**Hand-over after the visit to the drive cabinet builder**

They build floor-standing cabinets for 250 kW motor drives and need an open, dry three-phase line reactor ahead of each drive. It has to smooth the drive's current pulses and limit inrush. They take 600 a year.

**Electrical**
- 400 V, 50 Hz, 500 A continuous in each phase, with harmonics mainly at 250 and 350 Hz.
- Voltage drop of 5 % of the phase voltage at 500 A, within a tenth of that figure. The inductance must hold up to 750 A.
- Withstand 10 kA through the windings for 1 s. Fuses upstream clear faults.
- 4 kV test to earth. At least 5.5 mm clearance and 6.3 mm creepage.

**Surroundings**
- Inside a dry cabinet at 40 °C with no fan on the reactor. The cabinet gives touch protection.
- The cabinet can carry away 750 W from the unit, harmonics included.

**Room and mass**
- At most 400 mm wide, 230 mm deep and 380 mm high, over everything that sticks out.
- At most 80 kg.

**What it meets**
- Four M8 threaded holes in the cabinet floor, 272 mm apart across the width and 126 mm apart in depth.
- Six cables with M12 lugs, all reached from the front. The supply cables arrive low and the drive cables leave high. Fitters tighten the lug bolts to 40 N m.
- One earth cable with an M8 ring lug, also at the front.
- A hoist with two hooks on a spreader beam, with tips up to 16 mm thick. Allow for a jerk of 2 g.

The choice of processes and suppliers is open.

The designer's answer:

## What 5 % at 500 A means

The phase voltage is 400/√3 = 231 V, so the drop is 11.6 V. That is 23.2 mΩ, or 0.074 mH at 50 Hz. The other cases are:

- **750 A:** the iron must stay below its knee, so I aim for 1.5 T at most.
- **10 kA for 1 s:** heating and coil forces.
- **Hoisting:** about 70 kg at 2 g is 1,400 N, or 700 N per hook.

## Iron, gaps and copper inside 400 mm

| Choice | Alternative, sized | Result |
|---|---|---|
| Iron core with gaps | Air-cored coils, 110 mm mean diameter and 170 mm long, need about 37 turns. That is 12.8 m of 200 mm² copper, or about 420 W a phase. | 1,260 W against 750 W |
| Six gaps of 1.8 mm per limb | One gap of about 11 mm. Its field bulges out by about its own length, and the first turn is 7.5 mm from the limb's side. | Eddy heating in the foil |
| Foil, 1.25 mm thick | Flat bar 40 x 5 in three layers. At 250 Hz, 1 + (5m² − 1)/45 · (t/δ)⁴ with δ = 5.2 mm gives about 1.8 times the DC loss, against about 1.05 for foil. | More harmonic heat, with little margin for it |
| Copper | Aluminium of equal resistance is 2 mm thick. The build grows from 17 to 26 mm and the pitch to 138 mm. | About 405 mm wide |

The core has three limbs of 60 x 75 mm at 120 mm pitch, between yokes 300 mm long and 60 mm high. Each limb has seven blocks 24.8 mm high, six gap plates and a 0.3 mm shim at each end.

With 12 turns, μ₀N²A/g = 4π·10⁻⁷ × 144 × 0.0045/0.0114 = 0.071 mH. Fringing adds to this and glue lines take some away. The upper shim is picked from 0.05 to 0.8 mm to trim each phase.

Peak flux density is LI√2/(NA): 0.97 T at 500 A and 1.45 T at 750 A.

## A coil that cools without a fan

The foil is 160 x 1.25 mm, so it carries 2.5 A/mm². Twelve turns of 0.377 m give about 0.6 mΩ hot, or 150 W a coil. Eight duct bars to a coil hold the foil off the former's flat sides. The air passages are 10 mm deep in front and 5 mm at the sides and rear. They are open above in front and behind, but those in the windows end 3 mm below the upper yoke, which throttles them.

I choose class H insulation throughout. The hottest coil should rise 110 to 120 K, an estimate still to be tested, against 125 K allowed.

The foil stops 7 mm short of each coil end, and margin strips fill that space. The nearest earthed metal is the rear frame plate, whose edges lie just behind the former's 2 mm wall where the foil bears on its corners. The shortest way round the end of that wall is 7 + 2 = 9 mm.

## Six tabs at the front

Each foil end is cold pressure welded to a 40 x 5 mm copper bar that spans the foil's whole width. The start bar leaves at the bottom and the finish bar at the top. Both tabs end 128 mm in front of the core's middle plane. Packing strips key the finish bar sideways, and two glass bands tie it down.

## Clamping the core without a shorted turn

Each limb has a 3 mm stainless plate in front and behind, bolted to both yokes. Austenitic stainless does not bridge the gaps; mild steel would. The upper holes are slots, so the yoke can be pressed home before the bolts are tightened.

A bolt that touched the frame at both ends could close a loop round the flux. About 1 V a turn would then drive a large current. Each bolt therefore runs in a glass-fibre tube, has a mica washer behind, and touches metal in front only. One of the six is an M8 bolt that serves as the earth stud.

The outer rear plates run up into lifting eyes. The load goes down them to the lower bolts, so the glued limbs don't hang from the hoist.

## Holding the coils along the limbs

Rests 8 mm high carry the coil flanks that lie in the windows, and 3 mm wedges press down from the upper yoke. I estimate 3 kN along the limb in a fault, to be tested. On one 15 x 50 mm rest that is 4 MPa. Each outer coil has only one rest, as its other flank lies beyond the yoke. Its close-fitting former keeps it upright.

## Pieces and processes at 600 a year

Plain rectangles and stock sections avoid most special tooling.

| Pieces | Material | Process and what it asks |
|---|---|---|
| Yokes (2), limb blocks (21) | Electrical steel M400-50A | Sheared and stacked; yokes punched and welded across the outer face, blocks bonded |
| Gap plates (18), wedges (3 + 4) | G10 laminate in the model, good for about 130 °C; class H needs a 180 °C grade in its place | Sawn; gap stock sanded to 0.05 mm, wedges with a lead-in |
| Tie plates (4), lifting plates (2), earth strap (1) | Stainless steel 304 | Laser cut; strap bent once |
| Feet (2) | Mild steel S235, zinc coated | Laser cut, one bend with 3 mm inside radius |
| Formers (3), bolt tubes (6) | Filament-wound GRP | Sawn from tube |
| Rests (4), duct bars (24), bar packing (6) | Pultruded GRP | Sawn; one section throughout |
| Windings (3) | Copper foil and aramid paper | Wound; convex outline |
| Margins (6), wraps (3), bands (6) | Aramid strip and paper; resin-glass tape | Wound |
| Start and finish bars (3 + 3) | Copper ETP | Cut, punched, bent at one thickness inside radius |
| Shims (6), insulating washers (6) | Aramid paper; mica sheet | Die cut |

Bought parts are five M10 x 110 bolts, the M8 x 120 earth bolt, nuts, washers and silicone-glass sleeving for the lower bars.

## Building from the lower yoke up

1. Bond the limbs in a jig. Wind the coils on a steel mandrel inside each former.
2. Set the frame plates on the lower yoke, weld the middle pair to it, and bolt on the feet.
3. Stand the limbs on their shims, lay in the rests and lower the coils.
4. Weld the earth strap to the upper yoke. Press the yoke down on dry shims, measure each phase and change shims as needed.
5. Wedge the formers, fit the upper bolts and earth stud, and drive in the top wedges.
6. Mask the tabs, stud and foot soles, then impregnate, bake and test.

## Check against the brief

| Target | Verdict |
|---|---|
| 5 % drop within a tenth | To be tested; 0.071 mH before fringing, trimmed by shims |
| Inductance held to 750 A | To be tested; 1.45 T in the limbs, about 1.6 T beside the yoke's middle bolt hole |
| Limit inrush | Not shown above 750 A, where the iron nears saturation; I need the drive's peak charging current from the cabinet builder |
| 500 A at 40 °C, no fan | To be tested once a 180 °C grade replaces the G10 laminate; thin margin |
| 750 W | To be tested; 450 W in foil and about 90 W in bars and iron at 50 Hz, about 650 W estimated with harmonics |
| 10 kA for 1 s | Heating met: 50 A/mm² warms the copper by about 19 K, from 160 to about 180 °C, against 350 °C allowed for copper in class H. Forces and foil welds to be tested |
| Fuses clear faults | Missed for a fault to the upper yoke: its earth strap may burn through first |
| 4 kV | To be tested |
| Clearance 5.5, creepage 6.3 mm | Met: about 9 mm for both, round the former's end |
| 400 x 230 x 380 mm | Met: 351 x 207 x 345 mm |
| 80 kg | Met: about 70 kg (core 37, foil 24, the rest 9) |
| Floor holes | Met: slots 11 x 18 on 272 x 126 mm |
| M12 and M8 lugs at the front | Met: 13.5 mm holes, M8 stud |
| 40 N m on lug bolts | Met only with the nut held. Unheld, it twists the bar to about 130 MPa, near half-hard copper's shear yield, so the fitting instructions must call for a second spanner |
| Hooks, 2 g | Met: 20 mm eyes, at most about 135 MPa in the plate, which yields at about 210 MPa |
| 600 a year | Open: that is about 12 a week, and the winding, welding and oven hours per unit have yet to be worked out |

The trade-offs I accept:

- The eyes are behind the centre of mass, so the unit hangs tilted by about 14°.
- The rear floor screws need an open spanner, as the yoke nuts block a socket.
- The core saturates long before 10 kA, so the fuse has to limit the fault.
- The varnished unit can't be repaired and is replaced whole.

One weak spot I don't accept: the thin earth strap also relies on the fuse. At 10 kA it heats by about 200 K in 10 ms, and if it burns through first, a fault leaves the upper yoke live. Before release, the strap and the seams, plates and stud that carry the same current must be sized to outlast the fuse. For that I need the fuse's type and rating from the cabinet builder, and both the largest and the smallest earth-fault current, as a small one takes longer to clear. The stronger path must still not close a loop round the flux. The model doesn't have this change yet.

design.py (build123d, millimetres) builds the pieces and their assembly, and ends with product, the parts list, where each made piece names the folder of its shop programs. Its other words: joins: how the copies of a body hold; order: each copy with the way it comes from, and how far; stands: false if it is held, hung or bolted down; mounted: what a wall, door or bench holds; yearly: how many are made in a year; spec: the ratings, loads, sizes and flows of such a product.

FILE: design.py
"""Three-phase line reactor, 400 V, 500 A, 0.074 mH: three foil coils on a gapped three-limb core.

It is open (IP00): the cabinet gives touch protection, and the supply's fuses clear a fault.
"""
from math import atan2, degrees, radians, sqrt, tan

from build123d import *


# Rating
VOLTS, AMPS, HZ = 400, 500, 50
DROP = 11.6  # volts across each winding, 5 % of the phase voltage

# Core
HEIGHT = 315
LIMB = 60  # width of a limb and height of a yoke
PITCH = 120
STACK = 75
CORE_LIFT = 10  # air under the lower yoke
GAP = 1.8
GAPS = 6  # to a limb, spread evenly over the foil's width, so that their field doesn't crowd its edges
SHIM_T = 0.3  # at each end of a limb; the upper one is picked from 0.05 to 0.8 to level it and trim the inductance
WIDTH = 2 * PITCH + LIMB
PHASES = (-PITCH, 0, PITCH)
WINDOW_Z = CORE_LIFT + LIMB
WINDOW_TOP = HEIGHT - LIMB
BLOCKS = GAPS + 1
BLOCK_H = (WINDOW_TOP - WINDOW_Z - GAPS * GAP - 2 * SHIM_T) / BLOCKS
BLOCK_Z = [WINDOW_Z + SHIM_T + i * (BLOCK_H + GAP) for i in range(BLOCKS)]
LOW_Z = CORE_LIFT + LIMB / 2  # the two rows of bolts
HIGH_Z = HEIGHT - LIMB / 2
BOLT_HOLE = 13  # takes the insulating tube

# Frame
TIE_T = 3
TIE_END = 25  # above the upper bolt
TIE_L = HIGH_Z + TIE_END - CORE_LIFT  # from the core's underside
TIE_SLOT = 18  # at the upper bolt, so that the yoke is pressed home on the limbs
TIE_Y = STACK / 2 + TIE_T
LIFT_HOLE, LIFT_R = 20, 18  # lifting eye, for a hook or shackle
LIFT_X = LIFT_R - LIMB / 2  # its place on the plate, in an ear that rises at 45 degrees
LIFT_Y = TIE_L + LIMB - LIFT_R / tan(radians(45 / 2))
STRAP_W, STRAP_T = 30, 1  # the upper yoke's earth strap
STRAP_L = 30  # its leg on the yoke
STRAP_HOLE = LIMB / 2 + STRAP_T  # from its outer corner
STRAP_H = STRAP_HOLE + STRAP_W / 2
FOOT_T = 3
FOOT_H = 61
FOOT_W = 38
FOOT_BEND = 3
FOOT_CORNER = 3
FOOT_Y = TIE_Y + FOOT_T
SLOT_W, SLOT_L = 11, 18  # fixing slots for M8 screws
SLOT_X = 136
SLOT_OUT = 22.5  # from the foot's back

# Coil
COIL_Z = 78
COIL_H = 174
TURNS = 12  # 0.074 mH, and 1.5 T in the limb at 750 A
FOIL_W, FOIL_T = 160, 1.25  # 2.5 A/mm2 and about 155 W a coil when hot, within class H
BUILD = 17  # foil and turn paper
MARGIN = (COIL_H - FOIL_W) / 2  # creepage beside the foil
WEDGE_W, WEDGE_T = 40, 3
WEDGE_TIP = 60  # degrees off square
REST_W, REST_L = 15, 50  # the rests under the coils and the wedges over them
REST_H = COIL_Z - WINDOW_Z
TOP_WEDGE_T = WINDOW_TOP - COIL_Z - COIL_H
FORMER_PLAY = 0.5  # beside the limb, which keeps the outer coils upright where they overhang the yokes
FORMER_WALL = 2
DUCT_W, DUCT_T = 10, 5
DUCT_X = 13  # bars in front and behind
DUCT_Y = 16  # bars at the sides
EYE_R, CHEEK_R = 19.5, 52  # the first turn behind and in front, where it bears on the former's corners
NOSE_R = 2  # the first turn over the start bar's edges
PACKING_R = 12  # the wrap over the strips beside the finish bar
PACKING_W = 11
WRAP_T = 0.5
BAND_W, BAND_T = 26, 0.3

# Terminals: flat bar with one hole, for a lug M12
BAR_W, BAR_T = 40, 5  # half-hard copper
BAR_EDGE = 1
BAR_BEND = 7.5  # at the centre line
BAR_LEG = MARGIN + FOIL_W  # across the whole foil
TAB_Y = 128  # the tips, from the core's middle plane
TAB_HOLE, TAB_END = 13.5, 20
SLEEVE_T = 1.5
SLEEVE_Y = 86  # where the lower tab's bare copper begins

# The coil's layers from the limb outward, as distances from the limb's axis
FORMER_SIDE = LIMB / 2 + FORMER_PLAY + FORMER_WALL
FORMER_FRONT = TIE_Y + WEDGE_T + FORMER_WALL
FORMER_REAR = TIE_Y + FORMER_WALL
EYE_SIDE = FORMER_SIDE + DUCT_T
EYE_FRONT = FORMER_FRONT + DUCT_W + BAR_T
EYE_REAR = FORMER_REAR + DUCT_T
NOSE_FLAT = BAR_W / 2 - BAR_EDGE
CHEEK_X = NOSE_FLAT + CHEEK_R - EYE_SIDE  # from the cheek's centre across to the bar's edge
CHEEK_Y = EYE_FRONT - NOSE_R - sqrt((CHEEK_R - NOSE_R) ** 2 - CHEEK_X ** 2)
FLANK_X = EYE_SIDE + BUILD / 2
WRAP_FRONT = EYE_FRONT + BUILD + BAR_T
START_Y = EYE_FRONT - BAR_T / 2
FINISH_Y = EYE_FRONT + BUILD + BAR_T / 2
LOW_TAB_Z = COIL_Z - BAR_BEND + BAR_T / 2  # the tabs' upper faces
HIGH_TAB_Z = COIL_Z + COIL_H + BAR_BEND + BAR_T / 2

# Fasteners, tightened to 20 N m (M10) and 12 N m (M8), which the washers bear over the slots
BOLT_L = 110  # M10
EARTH_L = 120  # M8; like the others it is metal to metal in front only, and insulated behind
TUBE_D, TUBE_WALL = 12.5, 1
TUBE_SHORT = 0.5  # at each end, so that the bolt clamps the stack
INSULATOR_D, INSULATOR_BORE, INSULATOR_T = 30, 10.5, 2
WASHER_T, LARGE_T, SPRING_T, NUT_H = 2, 2.5, 2.2, 8.4  # M10
EARTH_WASHER_T, EARTH_LARGE_T, EARTH_SPRING_T, EARTH_NUT_H = 1.6, 3, 2, 6.8  # M8

ON_Z = (Align.CENTER, Align.CENTER, Align.MIN)


def make_yoke():
    """Seams across the outer face only hold the sheets and join them for earthing; they make no turn round the flux."""
    with BuildPart() as yoke:
        with BuildSketch(Plane.XZ):
            Rectangle(WIDTH, LIMB)
            with Locations([(x, 0) for x in PHASES]):
                Circle(BOLT_HOLE / 2, mode=Mode.SUBTRACT)
        extrude(amount=STACK / 2, both=True)
    return yoke.part


def make_limb_block():
    with BuildPart() as block:
        Box(LIMB, STACK, BLOCK_H, align=ON_Z)
    return block.part


def make_gap_plate():
    with BuildPart() as plate:
        Box(LIMB, STACK, GAP, align=ON_Z)
    return plate.part


def make_shim():  # aramid paper, which keeps a limb's sheets from bridging the yoke's
    with BuildPart() as shim:
        Box(LIMB, STACK, SHIM_T, align=ON_Z)
    return shim.part


def make_tie_plate():
    """Holds the yokes on a limb; non-magnetic, so that it doesn't bridge the gaps."""
    with BuildPart() as plate:
        with BuildSketch():
            Rectangle(LIMB, TIE_L, align=(Align.CENTER, Align.MIN))
            with Locations((0, LOW_Z - CORE_LIFT)):
                Circle(BOLT_HOLE / 2, mode=Mode.SUBTRACT)
            with Locations((0, HIGH_Z - CORE_LIFT)):
                SlotOverall(TIE_SLOT, BOLT_HOLE, rotation=90, mode=Mode.SUBTRACT)
        extrude(amount=TIE_T)
    return plate.part


def make_lifting_plate():  # an outer rear tie plate with an eye; the unit hangs on its lower bolt
    with BuildPart() as plate:
        add(make_tie_plate())
        with BuildSketch() as ear:
            Polygon((-LIMB / 2, TIE_L), (LIMB / 2, TIE_L), (-LIMB / 2, TIE_L + LIMB), align=None)
            fillet(ear.vertices().sort_by(Axis.Y)[-1], LIFT_R)
            with Locations((LIFT_X, LIFT_Y)):
                Circle(LIFT_HOLE / 2, mode=Mode.SUBTRACT)
        extrude(amount=TIE_T)
    return plate.part


def angle(length, height, flange, thickness, bend):
    """Bent sheet with its back on y = 0 and its flange toward -y."""
    with BuildPart() as sheet:
        with BuildSketch(Plane.YZ) as section:
            Polygon((0, 0), (0, height), (-thickness, height), (-thickness, thickness), (-flange, thickness), (-flange, 0), align=None)
            fillet(section.vertices().sort_by_distance((-thickness, thickness))[0], bend)
            fillet(section.vertices().sort_by_distance((0, 0))[0], bend + thickness)
        extrude(amount=length / 2, both=True)
    return sheet.part


def make_earth_strap():  # welded on the upper yoke and clamped on the middle rear tie plate
    with BuildPart() as strap:
        add(angle(STRAP_W, STRAP_H, STRAP_L, STRAP_T, STRAP_T))
        with Locations(Plane.XZ), Locations((0, STRAP_HOLE)):
            Hole(BOLT_HOLE / 2)
    return strap.part


def make_foot():
    with BuildPart() as foot:
        add(angle(WIDTH, FOOT_H, FOOT_W, FOOT_T, FOOT_BEND))
        fillet(foot.edges().filter_by(Axis.Z).group_by(Axis.Y)[0], FOOT_CORNER)
        with BuildSketch():
            with Locations((-SLOT_X, -SLOT_OUT), (SLOT_X, -SLOT_OUT)):
                SlotOverall(SLOT_L, SLOT_W, rotation=90)
        extrude(amount=FOOT_T, mode=Mode.SUBTRACT)
        with Locations(Plane.XZ), Locations([(x, LOW_Z) for x in PHASES]):
            Hole(BOLT_HOLE / 2)
    return foot.part


def make_former():
    width, depth = LIMB + 2 * FORMER_PLAY, 2 * TIE_Y + WEDGE_T
    with BuildPart() as former:
        with BuildSketch(), Locations((0, -WEDGE_T / 2)):
            RectangleRounded(width + 2 * FORMER_WALL, depth + 2 * FORMER_WALL, FORMER_PLAY + FORMER_WALL)
            RectangleRounded(width, depth, FORMER_PLAY, mode=Mode.SUBTRACT)
        extrude(amount=COIL_H)
    return former.part


def driven_strip(width, length, thickness):
    """Lies along y with a lead-in at -y. It is picked 0.2 over its gap, and drawn as driven home."""
    tip = thickness * tan(radians(WEDGE_TIP))
    with BuildPart() as strip:
        with BuildSketch(Plane.YZ):
            Polygon((-length / 2, 0), (length / 2, 0), (length / 2, thickness), (tip - length / 2, thickness), align=None)
        extrude(amount=width / 2, both=True)
    return strip.part


def make_wedge():  # between the front tie plate and the former
    return driven_strip(WEDGE_W, COIL_H, WEDGE_T)


def make_top_wedge():  # under the upper yoke, it presses a coil onto its rest
    return driven_strip(REST_W, REST_L, TOP_WEDGE_T)


def make_coil_rest():  # carries a coil's flank on the lower yoke, clear of the ducts
    with BuildPart() as rest:
        Box(REST_W, REST_L, REST_H, align=ON_Z)
    return rest.part


def make_duct_bar():  # keeps an air passage open inside the winding
    with BuildPart() as bar:
        with BuildSketch():
            RectangleRounded(DUCT_W, DUCT_T, BAR_EDGE)
        extrude(amount=COIL_H)
    return bar.part


def coil_outline(out, nose, radius):
    """A turn `out` outside the eye: flat at `nose`, over the bar's edges at `radius`, then taut to the round cheeks."""
    cheek_r, ahead = CHEEK_R + out, nose - radius - CHEEK_Y
    taut = sqrt(round(CHEEK_X ** 2 + ahead ** 2 - (cheek_r - radius) ** 2, 6))
    turn = degrees(atan2(CHEEK_X, ahead) + atan2(taut, cheek_r - radius))
    with BuildSketch() as outline:
        with BuildLine():
            edge = JernArc((NOSE_FLAT, -nose), (1, 0), radius, turn)
            cheek = JernArc((EYE_SIDE + out, -CHEEK_Y), (0, -1), cheek_r, turn - 90)
            if taut:
                Line(edge @ 1, cheek @ 1)
            side = Line(cheek @ 0, (EYE_SIDE + out, EYE_REAR - EYE_R))
            corner = JernArc(side @ 1, (0, 1), EYE_R + out, 90)
            mirror(about=Plane.YZ)
            for end in (edge @ 0, corner @ 1):
                Line(end, (-end.X, end.Y))
        make_face()
    return outline.sketch


def foil_outline(out):
    return coil_outline(out, EYE_FRONT + out, NOSE_R + out)


def wrap_outline(out):
    return coil_outline(BUILD + out, WRAP_FRONT + out, PACKING_R + out)


def coil_layer(inside, outside, height):
    with BuildPart() as layer:
        with BuildSketch():
            add(outside)
            add(inside, mode=Mode.SUBTRACT)
        extrude(amount=height, dir=(0, 0, 1))
    return layer.part


def make_winding():  # copper foil with aramid paper between the turns
    return coil_layer(foil_outline(0), foil_outline(BUILD), FOIL_W)


def make_margin():  # aramid strip that fills the coil's end beside the foil
    return coil_layer(foil_outline(0), foil_outline(BUILD), MARGIN)


def make_bar_packing():  # keys the finish bar sideways, and gives wrap and bands a seat beside it
    with BuildPart() as strip:
        add(coil_layer(foil_outline(BUILD), wrap_outline(0), COIL_H))
        with Locations((BAR_W / 2, 0)):
            Box(PACKING_W, WRAP_FRONT, COIL_H, align=(Align.MIN, Align.MAX, Align.MIN), mode=Mode.INTERSECT)
    return strip.part


def make_wrap():
    """Aramid paper, wound taut over the winding, its finish bar and the packing."""
    return coil_layer(wrap_outline(0), wrap_outline(WRAP_T), COIL_H)


def make_band():
    """Resin-glass banding tape, wound under tension round each end of the wrap; it ties the finish bar down."""
    return coil_layer(wrap_outline(WRAP_T), wrap_outline(WRAP_T + BAND_T), BAND_W)


def terminal_bar(reach):
    """The leg rises from the origin along the foil; the tab bends off toward -y."""
    with BuildPart() as bar:
        with BuildLine(Plane.YZ):
            FilletPolyline((0, BAR_LEG), (0, -BAR_BEND), (-reach, -BAR_BEND), radius=BAR_BEND)
        with BuildSketch(Plane.XY.offset(BAR_LEG)):
            RectangleRounded(BAR_W, BAR_T, BAR_EDGE)
        sweep()
        with Locations((0, TAB_END - reach)):
            Hole(TAB_HOLE / 2)
    return bar.part


def make_start_bar():
    return terminal_bar(TAB_Y - START_Y)


def make_finish_bar():
    return terminal_bar(TAB_Y - FINISH_Y)


def make_bar_sleeve():
    """Covers the start bar's bend where it passes the foot."""
    with BuildPart() as sleeve:
        with BuildLine(Plane.YZ):
            bend = JernArc((0, 0), (0, -1), BAR_BEND, -90)
            Line(bend @ 1, (START_Y - SLEEVE_Y, -BAR_BEND))
        with BuildSketch():
            RectangleRounded(BAR_W + 2 * SLEEVE_T, BAR_T + 2 * SLEEVE_T, BAR_EDGE + SLEEVE_T)
            RectangleRounded(BAR_W, BAR_T, BAR_EDGE, mode=Mode.SUBTRACT)
        sweep()
    return sleeve.part


def washer(d, bore, height):
    with BuildPart() as disc:
        Cylinder(d / 2, height, align=ON_Z)
        Hole(bore / 2)
    return disc.part


def make_upper_tube():  # keeps a bolt off the sheets
    return washer(TUBE_D, TUBE_D - 2 * TUBE_WALL, 2 * (TIE_Y - TUBE_SHORT))


def make_middle_tube():  # reaches on into the earth strap
    return washer(TUBE_D, TUBE_D - 2 * TUBE_WALL, 2 * (TIE_Y - TUBE_SHORT) + STRAP_T)


def make_lower_tube():
    return washer(TUBE_D, TUBE_D - 2 * TUBE_WALL, 2 * (FOOT_Y - TUBE_SHORT))


def make_insulating_washer():  # breaks the shorted turn through bolts and frame
    return washer(INSULATOR_D, INSULATOR_BORE, INSULATOR_T)


def spring_washer(d, bore, height):
    """DIN 127 B, pressed flat."""
    with BuildPart() as disc:
        add(washer(d, bore, height))
        with Locations(Location((d / 2, 0, height / 2), (30, 0, 0))):
            Box(d / 2, 0.5, 4 * height, mode=Mode.SUBTRACT)
    return disc.part


def hexagon(flats, height):
    """A nut or bolt head with its corners chamfered."""
    corner = 0.6 * flats
    drop = 0.06 * flats
    with BuildPart() as body:
        with BuildSketch():
            RegularPolygon(flats / 2, 6, major_radius=False)
        extrude(amount=height)
        with BuildSketch(Plane.XZ):
            Polygon((0, 0), (flats / 2, 0), (corner, drop), (corner, height - drop), (flats / 2, height), (0, height), align=None)
        revolve(axis=Axis.Z, mode=Mode.INTERSECT)
    return body.part


def hex_nut(d, flats, height):
    with BuildPart() as nut:
        add(hexagon(flats, height))
        Hole(d / 2)
    return nut.part


def hex_bolt(d, length, flats, head, slot=None):
    with BuildPart() as bolt:
        add(hexagon(flats, head))
        Cylinder(d / 2, length, align=(Align.CENTER, Align.CENTER, Align.MAX))
        chamfer(bolt.edges().sort_by(Axis.Z)[0], 0.6)
        if slot:
            with Locations((0, 0, head)):
                Box(slot[0], 2 * flats, 2 * slot[1], mode=Mode.SUBTRACT)
    return bolt.part


def front(x, y, z):
    """A place y in front of the core's middle plane, its own z pointing forward."""
    return Location((x, -y, z), (90, 0, 0))


def rear(x, y, z):
    return Location((x, y, z), (-90, 0, 0))


# x, face and height of each bolt; the earth bolt takes the upper left place
LOW_BOLTS = [(x, FOOT_Y, LOW_Z) for x in PHASES]
HIGH_BOLTS = [(x, TIE_Y, HIGH_Z) for x in PHASES[1:]]
NUTS = LOW_BOLTS + [(0, TIE_Y + STRAP_T, HIGH_Z), HIGH_BOLTS[1]]  # behind; the upper middle one clamps the earth strap
EARTH_X = PHASES[0]
LUG_Y = TIE_Y + EARTH_LARGE_T + EARTH_SPRING_T + EARTH_NUT_H + EARTH_WASHER_T  # the earth lug's seat: stud M8
DUCTS = [  # on edge behind the start bar, flat at the rear and sides
    *[Location((s * DUCT_X, -FORMER_FRONT - DUCT_W / 2), 90) for s in (-1, 1)],
    *[Location((s * DUCT_X, FORMER_REAR + DUCT_T / 2)) for s in (-1, 1)],
    *[Location((s * (FORMER_SIDE + DUCT_T / 2), y), 90) for s in (-1, 1) for y in (-DUCT_Y, DUCT_Y)],
]
RESTS = [(0, FLANK_X), (1, -FLANK_X), (1, FLANK_X), (2, -FLANK_X)]  # phase and side of each flank that lies in a window

if __name__ == "__main__":
    yoke, block, gap_plate, tie_plate, foot = make_yoke(), make_limb_block(), make_gap_plate(), make_tie_plate(), make_foot()
    former, wedge, duct_bar, winding, margin = make_former(), make_wedge(), make_duct_bar(), make_winding(), make_margin()
    wrap, band, start_bar, finish_bar, bar_sleeve = make_wrap(), make_band(), make_start_bar(), make_finish_bar(), make_bar_sleeve()
    shim, lifting_plate, earth_strap = make_shim(), make_lifting_plate(), make_earth_strap()
    coil_rest, top_wedge, bar_packing = make_coil_rest(), make_top_wedge(), make_bar_packing()
    upper_tube, middle_tube, lower_tube, insulator = make_upper_tube(), make_middle_tube(), make_lower_tube(), make_insulating_washer()
    bolt, nut = hex_bolt(10, BOLT_L, 16, 6.4, slot=(2.5, 2.4)), hex_nut(10, 16, NUT_H)
    plain, large, spring = washer(20, 10.5, WASHER_T), washer(30, 10.5, LARGE_T), spring_washer(18.1, 10.2, SPRING_T)
    earth_bolt, earth_nut = hex_bolt(8, EARTH_L, 13, 5.3), hex_nut(8, 13, EARTH_NUT_H)
    earth_plain, earth_large = washer(16, 8.4, EARTH_WASHER_T), washer(28, 9, EARTH_LARGE_T)
    earth_spring = spring_washer(14.8, 8.1, EARTH_SPRING_T)
    assembly = Compound(children=[
        *[Location((0, 0, z)) * yoke for z in (LOW_Z, HIGH_Z)],  # Yoke
        *[Location((x, 0, z)) * block for x in PHASES for z in BLOCK_Z],  # Limb block
        *[Location((x, 0, z - GAP)) * gap_plate for x in PHASES for z in BLOCK_Z[1:]],  # Gap plate
        *[Location((x, 0, z)) * shim for z in (WINDOW_Z, WINDOW_TOP - SHIM_T) for x in PHASES],  # Shim
        *[front(x, STACK / 2, CORE_LIFT) * tie_plate for x in PHASES],  # Tie plate
        front(0, -TIE_Y, CORE_LIFT) * tie_plate,  # Tie plate-4
        Location((-PITCH, STACK / 2, CORE_LIFT), (90, 180, 0)) * lifting_plate,  # Lifting plate-1
        front(PITCH, -TIE_Y, CORE_LIFT) * lifting_plate,  # Lifting plate-2
        Location((0, TIE_Y + STRAP_T, HEIGHT + STRAP_T), (0, 180, 0)) * earth_strap,  # Earth strap-1
        Location((0, -TIE_Y, 0)) * foot,  # Foot-1
        Location((0, TIE_Y, 0), 180) * foot,  # Foot-2
        *[Location((x, 0, COIL_Z)) * former for x in PHASES],  # Former
        *[front(x, TIE_Y, COIL_Z + COIL_H / 2) * wedge for x in PHASES],  # Wedge
        *[Location((PHASES[p] + x, 0, WINDOW_Z)) * coil_rest for p, x in RESTS],  # Coil rest
        *[Location((PHASES[p] + x, 0, COIL_Z + COIL_H)) * top_wedge for p, x in RESTS],  # Top wedge
        *[Location((x, 0, COIL_Z)) * place * duct_bar for x in PHASES for place in DUCTS],  # Duct bar
        *[Location((x, 0, COIL_Z + MARGIN)) * winding for x in PHASES],  # Winding
        *[Location((x, 0, COIL_Z + z)) * margin for x in PHASES for z in (0, COIL_H - MARGIN)],  # Margin
        *[Location((x, 0, COIL_Z + z), (0, turn, 0)) * bar_packing for x in PHASES for z, turn in ((0, 0), (COIL_H, 180))],  # Bar packing
        *[Location((x, 0, COIL_Z)) * wrap for x in PHASES],  # Wrap
        *[Location((x, 0, COIL_Z + z)) * band for x in PHASES for z in (0, COIL_H - BAND_W)],  # Band
        *[Location((x, -START_Y, COIL_Z)) * start_bar for x in PHASES],  # Start bar
        *[Location((x, -FINISH_Y, COIL_Z + COIL_H), (0, 180, 0)) * finish_bar for x in PHASES],  # Finish bar
        *[Location((x, -START_Y, COIL_Z)) * bar_sleeve for x in PHASES],  # Bar sleeve
        *[rear(x, TUBE_SHORT - FOOT_Y, LOW_Z) * lower_tube for x in PHASES],  # Lower tube
        *[rear(x, TUBE_SHORT - TIE_Y, HIGH_Z) * upper_tube for x in (-PITCH, PITCH)],  # Upper tube
        rear(0, TUBE_SHORT - TIE_Y, HIGH_Z) * middle_tube,  # Middle tube-1
        *[front(*at) * plain for at in LOW_BOLTS],  # Washer
        *[front(x, y + WASHER_T, z) * bolt for x, y, z in LOW_BOLTS],  # Bolt
        *[front(x, y + LARGE_T, z) * bolt for x, y, z in HIGH_BOLTS],  # Bolt
        *[rear(*at) * insulator for at in NUTS],  # Insulating washer
        rear(EARTH_X, TIE_Y, HIGH_Z) * insulator,  # Insulating washer-6
        *[rear(x, y + INSULATOR_T, z) * large for x, y, z in NUTS],  # Large washer
        *[front(*at) * large for at in HIGH_BOLTS],  # Large washer
        *[rear(x, y + INSULATOR_T + LARGE_T, z) * spring for x, y, z in NUTS],  # Spring washer
        *[rear(x, y + INSULATOR_T + LARGE_T + SPRING_T, z) * nut for x, y, z in NUTS],  # Nut
        rear(EARTH_X, TIE_Y + INSULATOR_T + EARTH_LARGE_T, HIGH_Z) * earth_bolt,  # Earth bolt-1
        rear(EARTH_X, TIE_Y + INSULATOR_T, HIGH_Z) * earth_large,  # Earth large washer-1
        front(EARTH_X, TIE_Y, HIGH_Z) * earth_large,  # Earth large washer-2
        *[front(EARTH_X, y, HIGH_Z) * earth_plain for y in (LUG_Y - EARTH_WASHER_T, LUG_Y)],  # Earth washer
        *[front(EARTH_X, y, HIGH_Z) * earth_spring for y in (TIE_Y + EARTH_LARGE_T, LUG_Y + EARTH_WASHER_T)],  # Earth spring washer
        *[front(EARTH_X, y + EARTH_SPRING_T, HIGH_Z) * earth_nut for y in (TIE_Y + EARTH_LARGE_T, LUG_Y + EARTH_WASHER_T)],  # Earth nut
    ])


def copies(name, count, group=0):
    """The names of the copies in one group of `count`, such as a phase's."""
    return [f"{name}-{group * count + i + 1}" for i in range(count)]


def put(names, way, travel):
    return {"put": names, "from": way, "travel": travel}


UP, FRONT, REAR = [0, 0, 1], [0, -1, 0], [0, 1, 0]
REAR_PLATES = ["Lifting plate-1", "Tie plate-4", "Lifting plate-2"]
# TIG seams earth each yoke once. The one under the lower yoke also bonds the rear frame to the front one, outside the flux.
joins = [["Yoke-1", "Tie plate-2", "weld"], ["Yoke-1", "Tie plate-4", "weld"], ["Yoke-2", "Earth strap-1", "weld"]]
limb_steps, coil_steps = [], []
for p in range(len(PHASES)):
    n = p + 1
    gaps, blocks, ducts = copies("Gap plate", GAPS, p), copies("Limb block", BLOCKS, p), copies("Duct bar", len(DUCTS), p)
    margins, bands, packings = copies("Margin", 2, p), copies("Band", 2, p), copies("Bar packing", 2, p)
    limb = [name for pair in zip(blocks, gaps) for name in pair] + blocks[-1:]
    column = ["Yoke-1", f"Shim-{n}", *limb, f"Shim-{n + 3}", "Yoke-2"]
    # Heat-cured epoxy bonds the limb, in a jig; the impregnating varnish bonds the shims and the coil.
    joins += [[a, b, "glue"] for a, b in zip(column, column[1:])]
    joins += [[f"Former-{n}", name, "glue"] for name in ducts + [f"Wedge-{n}", REAR_PLATES[p]]]
    joins += [[f"Winding-{n}", name, "glue"] for name in ducts[2:] + margins + packings + [f"Wrap-{n}"]]
    joins += [[f"Start bar-{n}", name, "glue"] for name in ducts[:2] + [f"Bar sleeve-{n}"]]
    joins += [[f"Finish bar-{n}", name, "glue"] for name in packings + [f"Wrap-{n}"]]
    joins += [[f"Wrap-{n}", name, "glue"] for name in packings + bands] + [[f"Wedge-{n}", f"Tie plate-{n}", "glue"]]
    joins += [[f"Winding-{n}", f"{bar}-{n}", "weld"] for bar in ("Start bar", "Finish bar")]
    limb_steps += [{"group": f"limb {n}", "steps": [put([name], UP, 20) for name in limb]}, put([f"@limb {n}"], UP, 280)]
    coil_steps += [
        {"group": f"coil {n}", "steps": [
            {"put": [f"Former-{n}"]},  # on a steel mandrel, which bears the winding tension
            put(ducts, UP, 180),
            put([f"Start bar-{n}"], FRONT, 20),  # it comes already welded to the foil's free end
            {"put": [f"Winding-{n}"], "in_place": "wound"},
            put([f"Finish bar-{n}"], FRONT, 20),  # welded in the winder's press before the last turn is wound on
            {"put": margins, "in_place": "wound"},  # they run in together with the foil
            put(packings, FRONT, 20),
            {"put": [f"Wrap-{n}"], "in_place": "wound"},
            {"put": bands, "in_place": "wound"},
            {"put": [f"Bar sleeve-{n}"], "in_place": "threaded"},
        ]},
        put([f"@coil {n}"], UP, 290),
    ]
for i, (p, _) in enumerate(RESTS, 1):
    lower, upper = copies("Margin", 2, p)
    joins += [[f"Coil rest-{i}", name, "glue"] for name in ("Yoke-1", lower)]
    joins += [[f"Top wedge-{i}", name, "glue"] for name in ("Yoke-2", upper)]

product = {
    "name": "Three-phase line reactor",
    "yearly": 600,
    # The unit is impregnated and baked whole, with tabs, earth stud and foot soles masked; the pieces list that coat singly
    "pieces": {
        "Yoke": {"folder": "yoke", "material": "electrical steel M400-50A", "finish": "#8a8a90 steel"},
        "Limb block": {"folder": "limb_block", "material": "electrical steel M400-50A", "finish": "#8a8a90 steel"},
        "Gap plate": {"folder": "gap_plate", "material": "G10 laminate", "finish": "#9a9c96 plastic"},
        "Shim": {"folder": "shim", "material": "aramid paper", "finish": "#dcdcde plastic"},
        "Tie plate": {"folder": "tie_plate", "material": "stainless steel 304", "finish": "stainless steel"},
        "Lifting plate": {"folder": "lifting_plate", "material": "stainless steel 304", "finish": "stainless steel"},
        "Earth strap": {"folder": "earth_strap", "material": "stainless steel 304", "finish": "stainless steel"},
        "Foot": {"folder": "foot", "material": "mild steel S235", "finish": "zinc steel"},
        "Former": {"folder": "former", "material": "filament-wound GRP", "finish": "#dedfd8 plastic"},
        "Wedge": {"folder": "wedge", "material": "G10 laminate", "finish": "#c9cfa6 plastic"},
        "Top wedge": {"folder": "top_wedge", "material": "G10 laminate", "finish": "#c9cfa6 plastic"},
        "Coil rest": {"folder": "coil_rest", "material": "pultruded GRP", "finish": "#dedfd8 plastic"},
        "Bar packing": {"folder": "bar_packing", "material": "pultruded GRP", "finish": "#dedfd8 plastic"},
        "Duct bar": {"folder": "duct_bar", "material": "pultruded GRP", "finish": "#dedfd8 plastic"},
        "Winding": {"folder": "winding", "material": "copper winding", "finish": "copper"},
        "Margin": {"folder": "margin", "material": "insulation winding", "finish": "#dcdcde plastic"},
        "Wrap": {"folder": "wrap", "material": "insulation winding", "finish": "#dcdcde plastic"},
        "Band": {"folder": "band", "material": "insulation winding", "finish": "#dcdcde plastic"},
        "Start bar": {"folder": "start_bar", "material": "copper ETP", "finish": "copper"},
        "Finish bar": {"folder": "finish_bar", "material": "copper ETP", "finish": "copper"},
        "Lower tube": {"folder": "lower_tube", "material": "filament-wound GRP", "finish": "#c9cfa6 plastic"},
        "Upper tube": {"folder": "upper_tube", "material": "filament-wound GRP", "finish": "#c9cfa6 plastic"},
        "Middle tube": {"folder": "middle_tube", "material": "filament-wound GRP", "finish": "#c9cfa6 plastic"},
        "Insulating washer": {"folder": "insulating_washer", "material": "mica sheet", "finish": "#b9b5a8 plastic"},
        "Bar sleeve": {"bought": "silicone-glass insulating sleeving, class H, bore 28", "material": "silicone", "finish": "#dcdcde plastic", "grams": 7},
        "Bolt": {"bought": f"slotted hexagon bolt DIN 933 Sz M10x{BOLT_L}, 8.8", "material": "bolt steel 23MnB4", "finish": "zinc steel", "grams": 68,
                 "threads": [{"male": True, "d": 10, "pitch": 1.5, "from": [0, 0, 0], "to": [0, 0, -BOLT_L]}]},
        "Nut": {"bought": "ISO4032 M10"},
        "Washer": {"bought": "ISO7089 M10"},
        "Large washer": {"bought": "large or penny washer ISO7093 M10, 30 x 2.5, zinc steel", "material": "mild steel", "finish": "zinc steel", "grams": 12.2},
        "Spring washer": {"bought": "spring lock washer M10, DIN 127 B, 10.2 x 18.1 x 2.2", "material": "zinc steel", "finish": "zinc steel", "grams": 2.6},
        "Earth bolt": {"bought": f"ISO4017 M8x{EARTH_L}"},
        "Earth nut": {"bought": "ISO4032 M8"},
        "Earth washer": {"bought": "ISO7089 M8"},
        "Earth large washer": {"bought": "extra large washer ISO7094 M8, 28 x 3, zinc steel", "material": "mild steel", "finish": "zinc steel", "grams": 13},
        "Earth spring washer": {"bought": "spring lock washer M8, DIN 127 B, 8.1 x 14.8 x 2", "material": "zinc steel", "finish": "zinc steel", "grams": 1.6},
    },
    "joins": joins,
    "order": [
        {"put": ["Yoke-1"]},
        put(copies("Tie plate", 3), FRONT, 20),
        put(REAR_PLATES, REAR, 20),
        put(copies("Lower tube", 3), FRONT, 100),
        put(["Foot-1"], FRONT, 20),
        put(["Foot-2"], REAR, 20),
        put(copies("Washer", 3), FRONT, 20),
        put(copies("Bolt", 3), FRONT, 130),
        *[put(copies(name, 3), REAR, 40) for name in ("Insulating washer", "Large washer", "Spring washer", "Nut")],
        # Those nuts are tightened on a flat table, with a packer under the yoke that later takes the press's force.
        put(copies("Shim", 3), UP, 280),
        *limb_steps,
        put(copies("Coil rest", len(RESTS)), REAR, 80),
        *coil_steps,
        put(copies("Shim", 3, 1), UP, 100),  # dry, so that they can be changed until each phase measures right
        {"group": "upper yoke", "steps": [{"put": ["Yoke-2"]}, put(["Earth strap-1"], UP, 60)]},
        put(["@upper yoke"], UP, 100),  # the tie plates are not wedged yet, and spring apart to take it
        put(copies("Wedge", 3), UP, 240),
        put([*copies("Upper tube", 2), "Middle tube-1"], FRONT, 100),
        put(["Large washer-6", "Large washer-7"], FRONT, 20),
        put(["Bolt-4", "Bolt-5"], FRONT, 130),
        *[put([f"{name}-4", f"{name}-5"], REAR, 40) for name in ("Insulating washer", "Large washer", "Spring washer", "Nut")],
        put(["Insulating washer-6"], REAR, 20),
        put(["Earth large washer-1"], REAR, 20),
        put(["Earth bolt-1"], REAR, 140),
        *[put([f"Earth {name}"], FRONT, 40) for name in ("large washer-2", "spring washer-1", "nut-1", "washer-1", "washer-2", "spring washer-2", "nut-2")],
        put(copies("Top wedge", len(RESTS)), REAR, 100),
    ],
    "stands": False,
    "mounted": ["Foot-1", "Foot-2"],
    "spec": {
        "volts": VOLTS, "amps": AMPS, "hz": HZ, "ka": 10, "watts_lost": 650, "cooling": "AN", "ip": 0,
        "size": [None, None, round(CORE_LIFT + LIFT_Y + LIFT_R)],  # over the lifting eyes
        "grams": 70000,
        "loads": [
            *[{"on": name, "newtons": 200, "way": [1, 0, 0], "at": [0, TAB_END - TAB_Y, z]}  # a fault's pull between the leads
              for name, z in (("Start bar-2", LOW_TAB_Z), ("Finish bar-2", HIGH_TAB_Z))],
            *[{"on": name, "newtons": 700, "way": [0, 0.25, 1], "at": [s * (PITCH + LIFT_X), TIE_Y, CORE_LIFT + LIFT_Y + LIFT_HOLE / 2]}
              for name, s in zip(copies("Lifting plate", 2), (-1, 1))],  # hoisted at 2 g; it hangs tilted by 14 degrees
        ],
        "mates": [
            *[[name, "lug M12", [x, TAB_END - TAB_Y, LOW_TAB_Z], UP] for name, x in zip(copies("Start bar", 3), PHASES)],
            *[[name, "lug M12", [x, TAB_END - TAB_Y, HIGH_TAB_Z], UP] for name, x in zip(copies("Finish bar", 3), PHASES)],
            ["Earth bolt-1", "stud M8"],
            *[[name, f"holes {2 * SLOT_X}"] for name in copies("Foot", 2)],
        ],
    },
}
